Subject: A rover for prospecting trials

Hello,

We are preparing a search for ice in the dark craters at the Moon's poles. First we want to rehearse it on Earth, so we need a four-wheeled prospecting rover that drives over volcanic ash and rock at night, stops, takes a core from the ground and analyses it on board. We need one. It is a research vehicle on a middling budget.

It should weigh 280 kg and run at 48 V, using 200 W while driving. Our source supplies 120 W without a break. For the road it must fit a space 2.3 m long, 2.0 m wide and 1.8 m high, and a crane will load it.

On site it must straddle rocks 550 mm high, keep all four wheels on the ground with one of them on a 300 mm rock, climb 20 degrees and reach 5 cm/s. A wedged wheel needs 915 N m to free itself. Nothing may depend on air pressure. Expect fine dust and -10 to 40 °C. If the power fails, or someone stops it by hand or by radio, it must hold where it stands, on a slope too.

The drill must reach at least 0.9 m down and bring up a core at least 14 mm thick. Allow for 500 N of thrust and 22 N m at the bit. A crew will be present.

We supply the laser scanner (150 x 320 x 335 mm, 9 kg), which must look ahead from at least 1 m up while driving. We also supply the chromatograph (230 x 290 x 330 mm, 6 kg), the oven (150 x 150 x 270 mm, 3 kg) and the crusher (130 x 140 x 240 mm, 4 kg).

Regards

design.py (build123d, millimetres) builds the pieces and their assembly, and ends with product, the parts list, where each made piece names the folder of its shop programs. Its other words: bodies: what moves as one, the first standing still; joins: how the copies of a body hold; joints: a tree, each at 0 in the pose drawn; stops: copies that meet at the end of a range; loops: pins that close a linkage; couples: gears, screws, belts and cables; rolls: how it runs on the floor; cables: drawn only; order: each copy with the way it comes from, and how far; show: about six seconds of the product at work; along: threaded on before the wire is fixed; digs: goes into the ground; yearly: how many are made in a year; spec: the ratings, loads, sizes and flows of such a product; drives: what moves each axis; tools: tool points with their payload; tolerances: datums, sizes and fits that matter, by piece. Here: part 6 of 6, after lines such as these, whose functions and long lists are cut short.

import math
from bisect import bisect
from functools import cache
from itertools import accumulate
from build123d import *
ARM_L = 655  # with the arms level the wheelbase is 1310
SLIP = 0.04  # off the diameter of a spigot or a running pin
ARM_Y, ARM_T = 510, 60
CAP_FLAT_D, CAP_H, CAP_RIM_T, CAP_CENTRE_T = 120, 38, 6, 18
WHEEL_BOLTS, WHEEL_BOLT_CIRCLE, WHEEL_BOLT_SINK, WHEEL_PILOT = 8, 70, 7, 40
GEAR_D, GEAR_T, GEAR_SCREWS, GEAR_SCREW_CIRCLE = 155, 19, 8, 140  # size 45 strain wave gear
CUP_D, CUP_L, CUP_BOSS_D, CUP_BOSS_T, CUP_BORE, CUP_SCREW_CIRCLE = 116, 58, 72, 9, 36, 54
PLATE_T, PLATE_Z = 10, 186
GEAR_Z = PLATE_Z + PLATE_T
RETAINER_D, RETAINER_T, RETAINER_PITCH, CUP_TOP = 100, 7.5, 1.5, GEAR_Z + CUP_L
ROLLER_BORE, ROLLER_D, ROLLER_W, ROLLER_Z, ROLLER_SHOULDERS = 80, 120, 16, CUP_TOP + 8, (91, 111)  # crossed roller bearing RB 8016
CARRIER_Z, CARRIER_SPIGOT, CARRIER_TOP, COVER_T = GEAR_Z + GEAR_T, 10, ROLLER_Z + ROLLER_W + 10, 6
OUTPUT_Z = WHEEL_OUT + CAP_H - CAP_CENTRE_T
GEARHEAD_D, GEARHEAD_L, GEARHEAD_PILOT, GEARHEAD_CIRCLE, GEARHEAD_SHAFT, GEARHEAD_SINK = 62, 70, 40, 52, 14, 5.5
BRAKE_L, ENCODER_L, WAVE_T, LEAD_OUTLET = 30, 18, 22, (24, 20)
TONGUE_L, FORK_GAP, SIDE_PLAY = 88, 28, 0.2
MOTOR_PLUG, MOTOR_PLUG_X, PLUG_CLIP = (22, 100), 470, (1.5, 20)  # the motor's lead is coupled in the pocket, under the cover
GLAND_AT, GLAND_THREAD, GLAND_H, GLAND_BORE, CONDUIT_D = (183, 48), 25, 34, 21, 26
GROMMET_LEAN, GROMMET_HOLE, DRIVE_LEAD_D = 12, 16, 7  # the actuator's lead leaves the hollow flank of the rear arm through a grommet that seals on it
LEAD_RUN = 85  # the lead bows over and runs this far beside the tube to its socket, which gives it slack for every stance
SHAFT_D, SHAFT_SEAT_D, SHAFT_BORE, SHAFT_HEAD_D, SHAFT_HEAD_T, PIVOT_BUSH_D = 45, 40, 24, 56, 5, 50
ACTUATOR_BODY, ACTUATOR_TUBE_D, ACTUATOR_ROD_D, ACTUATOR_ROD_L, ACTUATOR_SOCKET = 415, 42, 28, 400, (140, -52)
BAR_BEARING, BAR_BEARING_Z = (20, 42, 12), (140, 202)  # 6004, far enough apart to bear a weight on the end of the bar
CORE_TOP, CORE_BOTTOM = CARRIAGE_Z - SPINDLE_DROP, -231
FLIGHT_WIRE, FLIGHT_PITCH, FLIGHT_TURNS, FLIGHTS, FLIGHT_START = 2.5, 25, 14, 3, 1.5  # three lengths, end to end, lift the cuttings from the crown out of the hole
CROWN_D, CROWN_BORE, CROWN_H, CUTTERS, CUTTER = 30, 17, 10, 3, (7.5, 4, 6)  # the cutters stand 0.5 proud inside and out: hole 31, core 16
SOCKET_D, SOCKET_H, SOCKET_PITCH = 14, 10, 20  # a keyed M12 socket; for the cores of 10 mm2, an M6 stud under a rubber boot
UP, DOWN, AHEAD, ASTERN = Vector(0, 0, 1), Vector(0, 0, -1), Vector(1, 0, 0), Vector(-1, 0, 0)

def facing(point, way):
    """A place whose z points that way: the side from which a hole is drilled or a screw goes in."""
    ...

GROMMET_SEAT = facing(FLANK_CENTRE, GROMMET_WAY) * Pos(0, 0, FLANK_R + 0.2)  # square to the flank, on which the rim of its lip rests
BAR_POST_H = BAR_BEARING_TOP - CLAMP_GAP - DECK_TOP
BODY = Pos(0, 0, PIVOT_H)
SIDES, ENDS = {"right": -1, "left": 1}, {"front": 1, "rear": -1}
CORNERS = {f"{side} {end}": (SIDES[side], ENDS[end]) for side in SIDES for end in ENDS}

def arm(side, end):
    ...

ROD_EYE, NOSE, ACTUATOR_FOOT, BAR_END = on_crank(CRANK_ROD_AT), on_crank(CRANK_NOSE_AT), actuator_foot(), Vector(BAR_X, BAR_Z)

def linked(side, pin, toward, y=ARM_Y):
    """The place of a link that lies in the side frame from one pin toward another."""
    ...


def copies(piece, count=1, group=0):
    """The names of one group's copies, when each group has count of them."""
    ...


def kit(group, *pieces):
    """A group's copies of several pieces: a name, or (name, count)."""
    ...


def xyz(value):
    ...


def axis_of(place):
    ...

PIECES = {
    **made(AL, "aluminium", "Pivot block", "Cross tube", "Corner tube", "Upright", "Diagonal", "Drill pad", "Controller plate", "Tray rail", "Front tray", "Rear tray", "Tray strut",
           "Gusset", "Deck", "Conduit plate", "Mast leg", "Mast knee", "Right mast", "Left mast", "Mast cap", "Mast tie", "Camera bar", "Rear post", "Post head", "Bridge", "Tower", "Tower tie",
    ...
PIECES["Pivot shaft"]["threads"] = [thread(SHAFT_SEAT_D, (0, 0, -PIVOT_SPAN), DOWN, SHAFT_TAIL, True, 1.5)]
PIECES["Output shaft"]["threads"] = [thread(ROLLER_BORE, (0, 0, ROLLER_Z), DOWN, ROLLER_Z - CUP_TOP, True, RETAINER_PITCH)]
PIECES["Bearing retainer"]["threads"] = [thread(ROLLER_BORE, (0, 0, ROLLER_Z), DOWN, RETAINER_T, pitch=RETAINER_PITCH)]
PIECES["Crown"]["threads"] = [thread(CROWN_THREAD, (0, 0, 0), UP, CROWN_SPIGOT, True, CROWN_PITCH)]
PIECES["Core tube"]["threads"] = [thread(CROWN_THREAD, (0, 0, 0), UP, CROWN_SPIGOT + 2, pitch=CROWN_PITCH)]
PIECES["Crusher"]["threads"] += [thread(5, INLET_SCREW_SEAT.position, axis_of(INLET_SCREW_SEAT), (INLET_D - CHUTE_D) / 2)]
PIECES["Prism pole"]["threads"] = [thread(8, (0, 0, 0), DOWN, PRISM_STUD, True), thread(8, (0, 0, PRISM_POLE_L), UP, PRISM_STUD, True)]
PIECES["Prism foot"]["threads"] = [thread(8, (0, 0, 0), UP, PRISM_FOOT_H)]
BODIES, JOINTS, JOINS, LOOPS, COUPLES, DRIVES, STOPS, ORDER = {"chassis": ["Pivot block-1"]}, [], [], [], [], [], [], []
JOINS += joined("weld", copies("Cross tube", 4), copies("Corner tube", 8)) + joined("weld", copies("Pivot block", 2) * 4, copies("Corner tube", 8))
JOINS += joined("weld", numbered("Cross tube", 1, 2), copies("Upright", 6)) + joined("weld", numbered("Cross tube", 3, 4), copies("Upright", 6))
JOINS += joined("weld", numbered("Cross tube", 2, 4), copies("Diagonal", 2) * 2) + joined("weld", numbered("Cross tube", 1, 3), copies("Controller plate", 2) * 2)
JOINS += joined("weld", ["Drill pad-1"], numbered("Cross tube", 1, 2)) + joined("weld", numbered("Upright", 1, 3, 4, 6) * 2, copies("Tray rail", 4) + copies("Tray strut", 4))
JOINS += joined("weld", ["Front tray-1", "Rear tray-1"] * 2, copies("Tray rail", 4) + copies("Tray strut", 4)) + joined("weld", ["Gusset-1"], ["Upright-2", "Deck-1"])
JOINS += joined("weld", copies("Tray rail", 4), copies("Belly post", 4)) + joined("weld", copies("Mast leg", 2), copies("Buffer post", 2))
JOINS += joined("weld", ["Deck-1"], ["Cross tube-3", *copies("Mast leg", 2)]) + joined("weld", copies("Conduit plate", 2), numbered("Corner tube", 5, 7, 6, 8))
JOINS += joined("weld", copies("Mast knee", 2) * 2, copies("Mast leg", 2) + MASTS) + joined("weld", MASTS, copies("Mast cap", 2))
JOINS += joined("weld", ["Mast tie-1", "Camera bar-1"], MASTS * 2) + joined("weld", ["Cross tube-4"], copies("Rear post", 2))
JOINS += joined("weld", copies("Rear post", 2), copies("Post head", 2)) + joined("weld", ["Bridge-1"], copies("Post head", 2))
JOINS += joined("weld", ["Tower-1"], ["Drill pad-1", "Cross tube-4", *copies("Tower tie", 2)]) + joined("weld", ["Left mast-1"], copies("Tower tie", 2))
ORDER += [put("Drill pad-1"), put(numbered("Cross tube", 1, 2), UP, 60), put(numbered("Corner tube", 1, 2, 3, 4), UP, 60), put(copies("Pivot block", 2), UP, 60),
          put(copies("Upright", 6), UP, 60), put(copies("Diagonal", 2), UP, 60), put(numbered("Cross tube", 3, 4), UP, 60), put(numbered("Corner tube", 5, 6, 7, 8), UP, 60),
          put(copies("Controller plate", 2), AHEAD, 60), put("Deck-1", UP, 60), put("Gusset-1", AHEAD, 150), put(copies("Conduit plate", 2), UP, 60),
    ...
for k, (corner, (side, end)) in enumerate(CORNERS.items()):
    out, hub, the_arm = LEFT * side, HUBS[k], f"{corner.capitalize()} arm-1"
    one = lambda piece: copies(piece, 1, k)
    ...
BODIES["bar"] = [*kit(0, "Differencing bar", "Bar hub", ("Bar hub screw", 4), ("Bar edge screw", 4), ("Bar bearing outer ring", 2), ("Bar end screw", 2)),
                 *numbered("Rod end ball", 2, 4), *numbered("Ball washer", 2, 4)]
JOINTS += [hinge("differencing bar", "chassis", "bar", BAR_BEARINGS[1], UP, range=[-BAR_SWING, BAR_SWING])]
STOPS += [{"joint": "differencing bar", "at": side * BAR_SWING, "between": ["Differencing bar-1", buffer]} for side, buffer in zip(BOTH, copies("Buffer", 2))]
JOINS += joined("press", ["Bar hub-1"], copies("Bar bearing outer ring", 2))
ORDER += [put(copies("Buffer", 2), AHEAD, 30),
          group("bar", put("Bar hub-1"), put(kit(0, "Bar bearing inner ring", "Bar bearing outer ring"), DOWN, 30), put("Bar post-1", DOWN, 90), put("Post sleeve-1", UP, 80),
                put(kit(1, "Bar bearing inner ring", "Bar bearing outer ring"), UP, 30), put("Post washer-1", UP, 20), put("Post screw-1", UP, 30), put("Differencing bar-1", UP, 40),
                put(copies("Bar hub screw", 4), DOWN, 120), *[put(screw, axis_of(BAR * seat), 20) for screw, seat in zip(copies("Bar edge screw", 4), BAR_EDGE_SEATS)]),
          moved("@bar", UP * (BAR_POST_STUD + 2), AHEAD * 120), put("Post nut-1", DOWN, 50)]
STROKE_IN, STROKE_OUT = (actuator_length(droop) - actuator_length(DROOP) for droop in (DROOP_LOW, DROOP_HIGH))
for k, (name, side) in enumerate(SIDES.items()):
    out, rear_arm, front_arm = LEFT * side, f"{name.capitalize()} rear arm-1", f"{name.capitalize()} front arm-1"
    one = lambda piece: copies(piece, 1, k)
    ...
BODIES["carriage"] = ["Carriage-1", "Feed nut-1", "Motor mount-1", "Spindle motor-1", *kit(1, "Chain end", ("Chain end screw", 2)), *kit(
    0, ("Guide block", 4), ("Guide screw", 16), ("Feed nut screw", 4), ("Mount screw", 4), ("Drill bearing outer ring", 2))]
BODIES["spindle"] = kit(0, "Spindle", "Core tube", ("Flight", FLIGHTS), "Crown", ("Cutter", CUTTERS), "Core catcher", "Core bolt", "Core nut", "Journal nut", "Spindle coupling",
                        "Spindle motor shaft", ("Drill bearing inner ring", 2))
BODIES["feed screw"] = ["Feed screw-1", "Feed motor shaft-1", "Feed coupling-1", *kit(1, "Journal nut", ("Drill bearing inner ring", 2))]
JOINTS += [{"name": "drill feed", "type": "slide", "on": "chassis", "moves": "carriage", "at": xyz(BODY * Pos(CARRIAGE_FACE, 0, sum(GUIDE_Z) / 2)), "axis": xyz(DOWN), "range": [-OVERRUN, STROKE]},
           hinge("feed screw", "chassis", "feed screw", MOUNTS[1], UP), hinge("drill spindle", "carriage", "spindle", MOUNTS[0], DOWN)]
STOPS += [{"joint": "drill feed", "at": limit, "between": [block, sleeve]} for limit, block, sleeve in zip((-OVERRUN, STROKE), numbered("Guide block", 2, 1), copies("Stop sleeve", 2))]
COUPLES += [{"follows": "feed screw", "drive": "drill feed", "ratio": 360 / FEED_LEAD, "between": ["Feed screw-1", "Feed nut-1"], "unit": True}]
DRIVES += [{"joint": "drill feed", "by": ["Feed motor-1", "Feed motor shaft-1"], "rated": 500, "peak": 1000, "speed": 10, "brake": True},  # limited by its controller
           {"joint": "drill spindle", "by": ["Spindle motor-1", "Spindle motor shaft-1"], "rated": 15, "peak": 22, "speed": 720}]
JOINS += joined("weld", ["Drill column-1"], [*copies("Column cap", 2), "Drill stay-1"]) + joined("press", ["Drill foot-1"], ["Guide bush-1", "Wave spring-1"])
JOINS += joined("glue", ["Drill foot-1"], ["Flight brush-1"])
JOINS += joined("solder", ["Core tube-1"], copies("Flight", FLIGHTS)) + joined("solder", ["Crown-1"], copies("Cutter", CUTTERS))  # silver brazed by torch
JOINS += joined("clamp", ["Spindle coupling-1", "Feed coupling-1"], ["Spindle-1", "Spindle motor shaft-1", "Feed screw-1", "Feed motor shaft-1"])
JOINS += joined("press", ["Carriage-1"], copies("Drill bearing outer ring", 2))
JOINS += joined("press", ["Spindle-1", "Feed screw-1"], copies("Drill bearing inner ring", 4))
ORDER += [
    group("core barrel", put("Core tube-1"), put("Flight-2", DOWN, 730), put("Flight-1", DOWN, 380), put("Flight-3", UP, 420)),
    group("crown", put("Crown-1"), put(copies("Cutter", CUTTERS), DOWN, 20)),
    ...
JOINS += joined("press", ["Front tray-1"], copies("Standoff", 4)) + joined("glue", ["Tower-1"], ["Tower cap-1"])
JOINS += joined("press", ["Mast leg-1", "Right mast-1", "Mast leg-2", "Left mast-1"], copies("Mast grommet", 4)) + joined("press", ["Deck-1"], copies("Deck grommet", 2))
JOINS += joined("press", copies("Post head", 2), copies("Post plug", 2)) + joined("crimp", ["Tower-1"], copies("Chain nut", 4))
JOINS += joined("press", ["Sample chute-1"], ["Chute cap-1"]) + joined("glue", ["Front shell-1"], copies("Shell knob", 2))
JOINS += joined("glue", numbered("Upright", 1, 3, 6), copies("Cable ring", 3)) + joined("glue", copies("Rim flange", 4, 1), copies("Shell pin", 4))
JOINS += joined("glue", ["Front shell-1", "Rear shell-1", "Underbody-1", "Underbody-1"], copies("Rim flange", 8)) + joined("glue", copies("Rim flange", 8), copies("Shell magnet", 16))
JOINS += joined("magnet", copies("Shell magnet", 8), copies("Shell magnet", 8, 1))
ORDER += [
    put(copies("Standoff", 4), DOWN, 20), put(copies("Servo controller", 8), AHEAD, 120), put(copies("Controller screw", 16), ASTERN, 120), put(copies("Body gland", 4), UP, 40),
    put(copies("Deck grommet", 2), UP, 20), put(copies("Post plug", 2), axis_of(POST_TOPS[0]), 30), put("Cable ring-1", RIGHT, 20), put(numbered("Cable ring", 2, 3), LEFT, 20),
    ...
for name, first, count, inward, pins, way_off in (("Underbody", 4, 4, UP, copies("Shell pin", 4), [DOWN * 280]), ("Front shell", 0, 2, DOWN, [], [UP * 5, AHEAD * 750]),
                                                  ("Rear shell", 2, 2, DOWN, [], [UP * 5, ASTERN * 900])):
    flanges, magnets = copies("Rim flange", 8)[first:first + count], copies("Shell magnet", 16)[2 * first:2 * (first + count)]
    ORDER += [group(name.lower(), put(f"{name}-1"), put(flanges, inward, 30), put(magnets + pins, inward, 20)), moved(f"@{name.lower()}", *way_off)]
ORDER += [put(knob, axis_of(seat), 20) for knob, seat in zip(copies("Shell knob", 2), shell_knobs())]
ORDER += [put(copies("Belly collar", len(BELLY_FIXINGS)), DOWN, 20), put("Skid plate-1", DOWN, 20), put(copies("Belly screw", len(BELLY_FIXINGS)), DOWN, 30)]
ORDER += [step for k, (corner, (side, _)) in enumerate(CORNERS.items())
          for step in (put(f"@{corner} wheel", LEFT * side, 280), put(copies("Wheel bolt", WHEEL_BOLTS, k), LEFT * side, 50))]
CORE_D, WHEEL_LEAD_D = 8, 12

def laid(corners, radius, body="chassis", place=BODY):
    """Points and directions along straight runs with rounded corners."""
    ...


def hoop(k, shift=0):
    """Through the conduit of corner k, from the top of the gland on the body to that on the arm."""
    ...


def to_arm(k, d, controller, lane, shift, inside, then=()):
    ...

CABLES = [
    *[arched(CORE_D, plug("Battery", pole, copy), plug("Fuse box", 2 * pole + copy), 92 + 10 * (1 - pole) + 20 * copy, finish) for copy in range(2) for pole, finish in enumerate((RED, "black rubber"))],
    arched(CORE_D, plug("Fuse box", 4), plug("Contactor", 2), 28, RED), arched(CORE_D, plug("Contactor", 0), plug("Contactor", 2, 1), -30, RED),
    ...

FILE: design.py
for k, (corner, (side, end)) in enumerate(CORNERS.items()):
    first, half_plug = 2 * (side + 1), MOTOR_PLUG[1] / 2
    CABLES += [{"d": CONDUIT_D, "finish": "#cfc9bd braided steel", "through": hoop(k)},
               to_arm(k, WHEEL_LEAD_D, first + (3 if end > 0 else 2), f"{corner.split()[1]} wheel", 0 if end > 0 else 4, [(MOTOR_PLUG_X - half_plug, 0)]),
               {"d": WHEEL_LEAD_D, "finish": "black rubber",
                "through": laid([(MOTOR_PLUG_X + half_plug, 0, 0), (ARM_L - LEAD_OUTLET[0] / 2, 0, 0)], 0, f"{corner} arm", arm(side, end))}]
    if end < 0:
        socket = linked(side, ACTUATOR_FOOT, ROD_EYE) * facing((ACTUATOR_SOCKET[0] + SOCKET_H, ACTUATOR_SOCKET[1], 0), AHEAD)
        CABLES += [to_arm(k, DRIVE_LEAD_D, first + 1, "actuator", -6.3, [tuple((GROMMET_SEAT * Pos(0, 0, z)).position) for z in (-40, 8)],
                          [[f"{corner.split()[0]} actuator", xyz(socket * Pos(0, 0, z)), xyz(-axis_of(socket))] for z in (LEAD_RUN, 0)])]

# ---------------------------------------------------------------- seats that are cut to a gauge: band, diameter as drawn, height on the piece
SEATS = {"Hub housing": [("H7", GEAR_D, GEAR_Z)], "Gearhead plate": [("h7", GEAR_D - SLIP, PLATE_Z + 5), ("H7", GEARHEAD_PILOT, PLATE_Z + 2)],
         "Bearing carrier": [("h7", GEAR_D - SLIP, CARRIER_Z + 2), ("H7", ROLLER_D, ROLLER_Z + 5)], "Hub cap": [("H7", WHEEL_PILOT, CAP_H - CAP_CENTRE_T + 3)],
         "Output shaft": [("h7", ROLLER_BORE, ROLLER_Z + 8), ("h7", CUP_BORE - SLIP, CUP_TOP - 3), ("h7", WHEEL_PILOT - SLIP, OUTPUT_Z + 2)],
         "Pivot shaft": [("h7", SHAFT_SEAT_D, -8), ("h7", SHAFT_D - SLIP, 30)], "Bar post": [("h7", BAR_BEARING[0], BAR_POST_H - 5)],
         **{f"{side.capitalize()} front arm": [("H7", PIVOT_BUSH_D, way * (ARM_T + FORK_GAP) / 4) for way in (-1, 1)] for side in SIDES},
         **{f"{side.capitalize()} rear arm": [("H7", SHAFT_D, 0)] for side in SIDES}}
TOLERANCES = {piece: {"features": [{"at": [d / 2, 0, z], "size": band} for band, d, z in seats]} for piece, seats in SEATS.items()}

WHEELS = [f"{corner} wheel" for corner in CORNERS]
product = {
    "name": "Four-wheeled lunar prospecting rover",
    "yearly": 1,
    "pieces": PIECES,
    "bodies": BODIES,
    "joins": JOINS,
    "joints": JOINTS,
    "stops": STOPS,
    "loops": LOOPS,
    "couples": COUPLES,
    "drives": DRIVES,
    "tools": [{"on": "Crown-1", "at": xyz(BODY * Pos(0, 0, CORE_BOTTOM - CROWN_H)), "payload_kg": 1}],
    # It also steers by driving its sides at different speeds, and inches by opening and closing its frames
    "rolls": {"along": xyz(AHEAD), "wheels": [[wheel, tread] for wheel, tread in zip(WHEELS, copies("Tread", 4))]},
    "digs": kit(0, "Crown", "Core tube", "Core catcher", ("Flight", FLIGHTS), ("Cutter", CUTTERS)),
    "cables": CABLES,
    "order": ORDER,
    "show": [{"move": {"roll": 500}, "seconds": 1.5},
             {"move": {"right actuator": STROKE_IN, "left actuator": STROKE_IN}, "seconds": 1.5},
             {"move": {"drill feed": 350, "drill spindle": 1440}, "seconds": 1.5},
             {"move": {"drill feed": 0, "drill spindle": 2160}, "seconds": 1},
             {"move": {"right actuator": 0, "left actuator": 0}, "seconds": 1}],
    "tolerances": TOLERANCES,
    "spec": {"grams": 280000, "volts": 48, "watts": 200,
             "loads": [{"joint": "right front wheel", "newton_metres": 915}, {"joint": "drill spindle", "newton_metres": 22}, {"on": "Crown-1", "newtons": 500, "way": xyz(UP)}]},
}
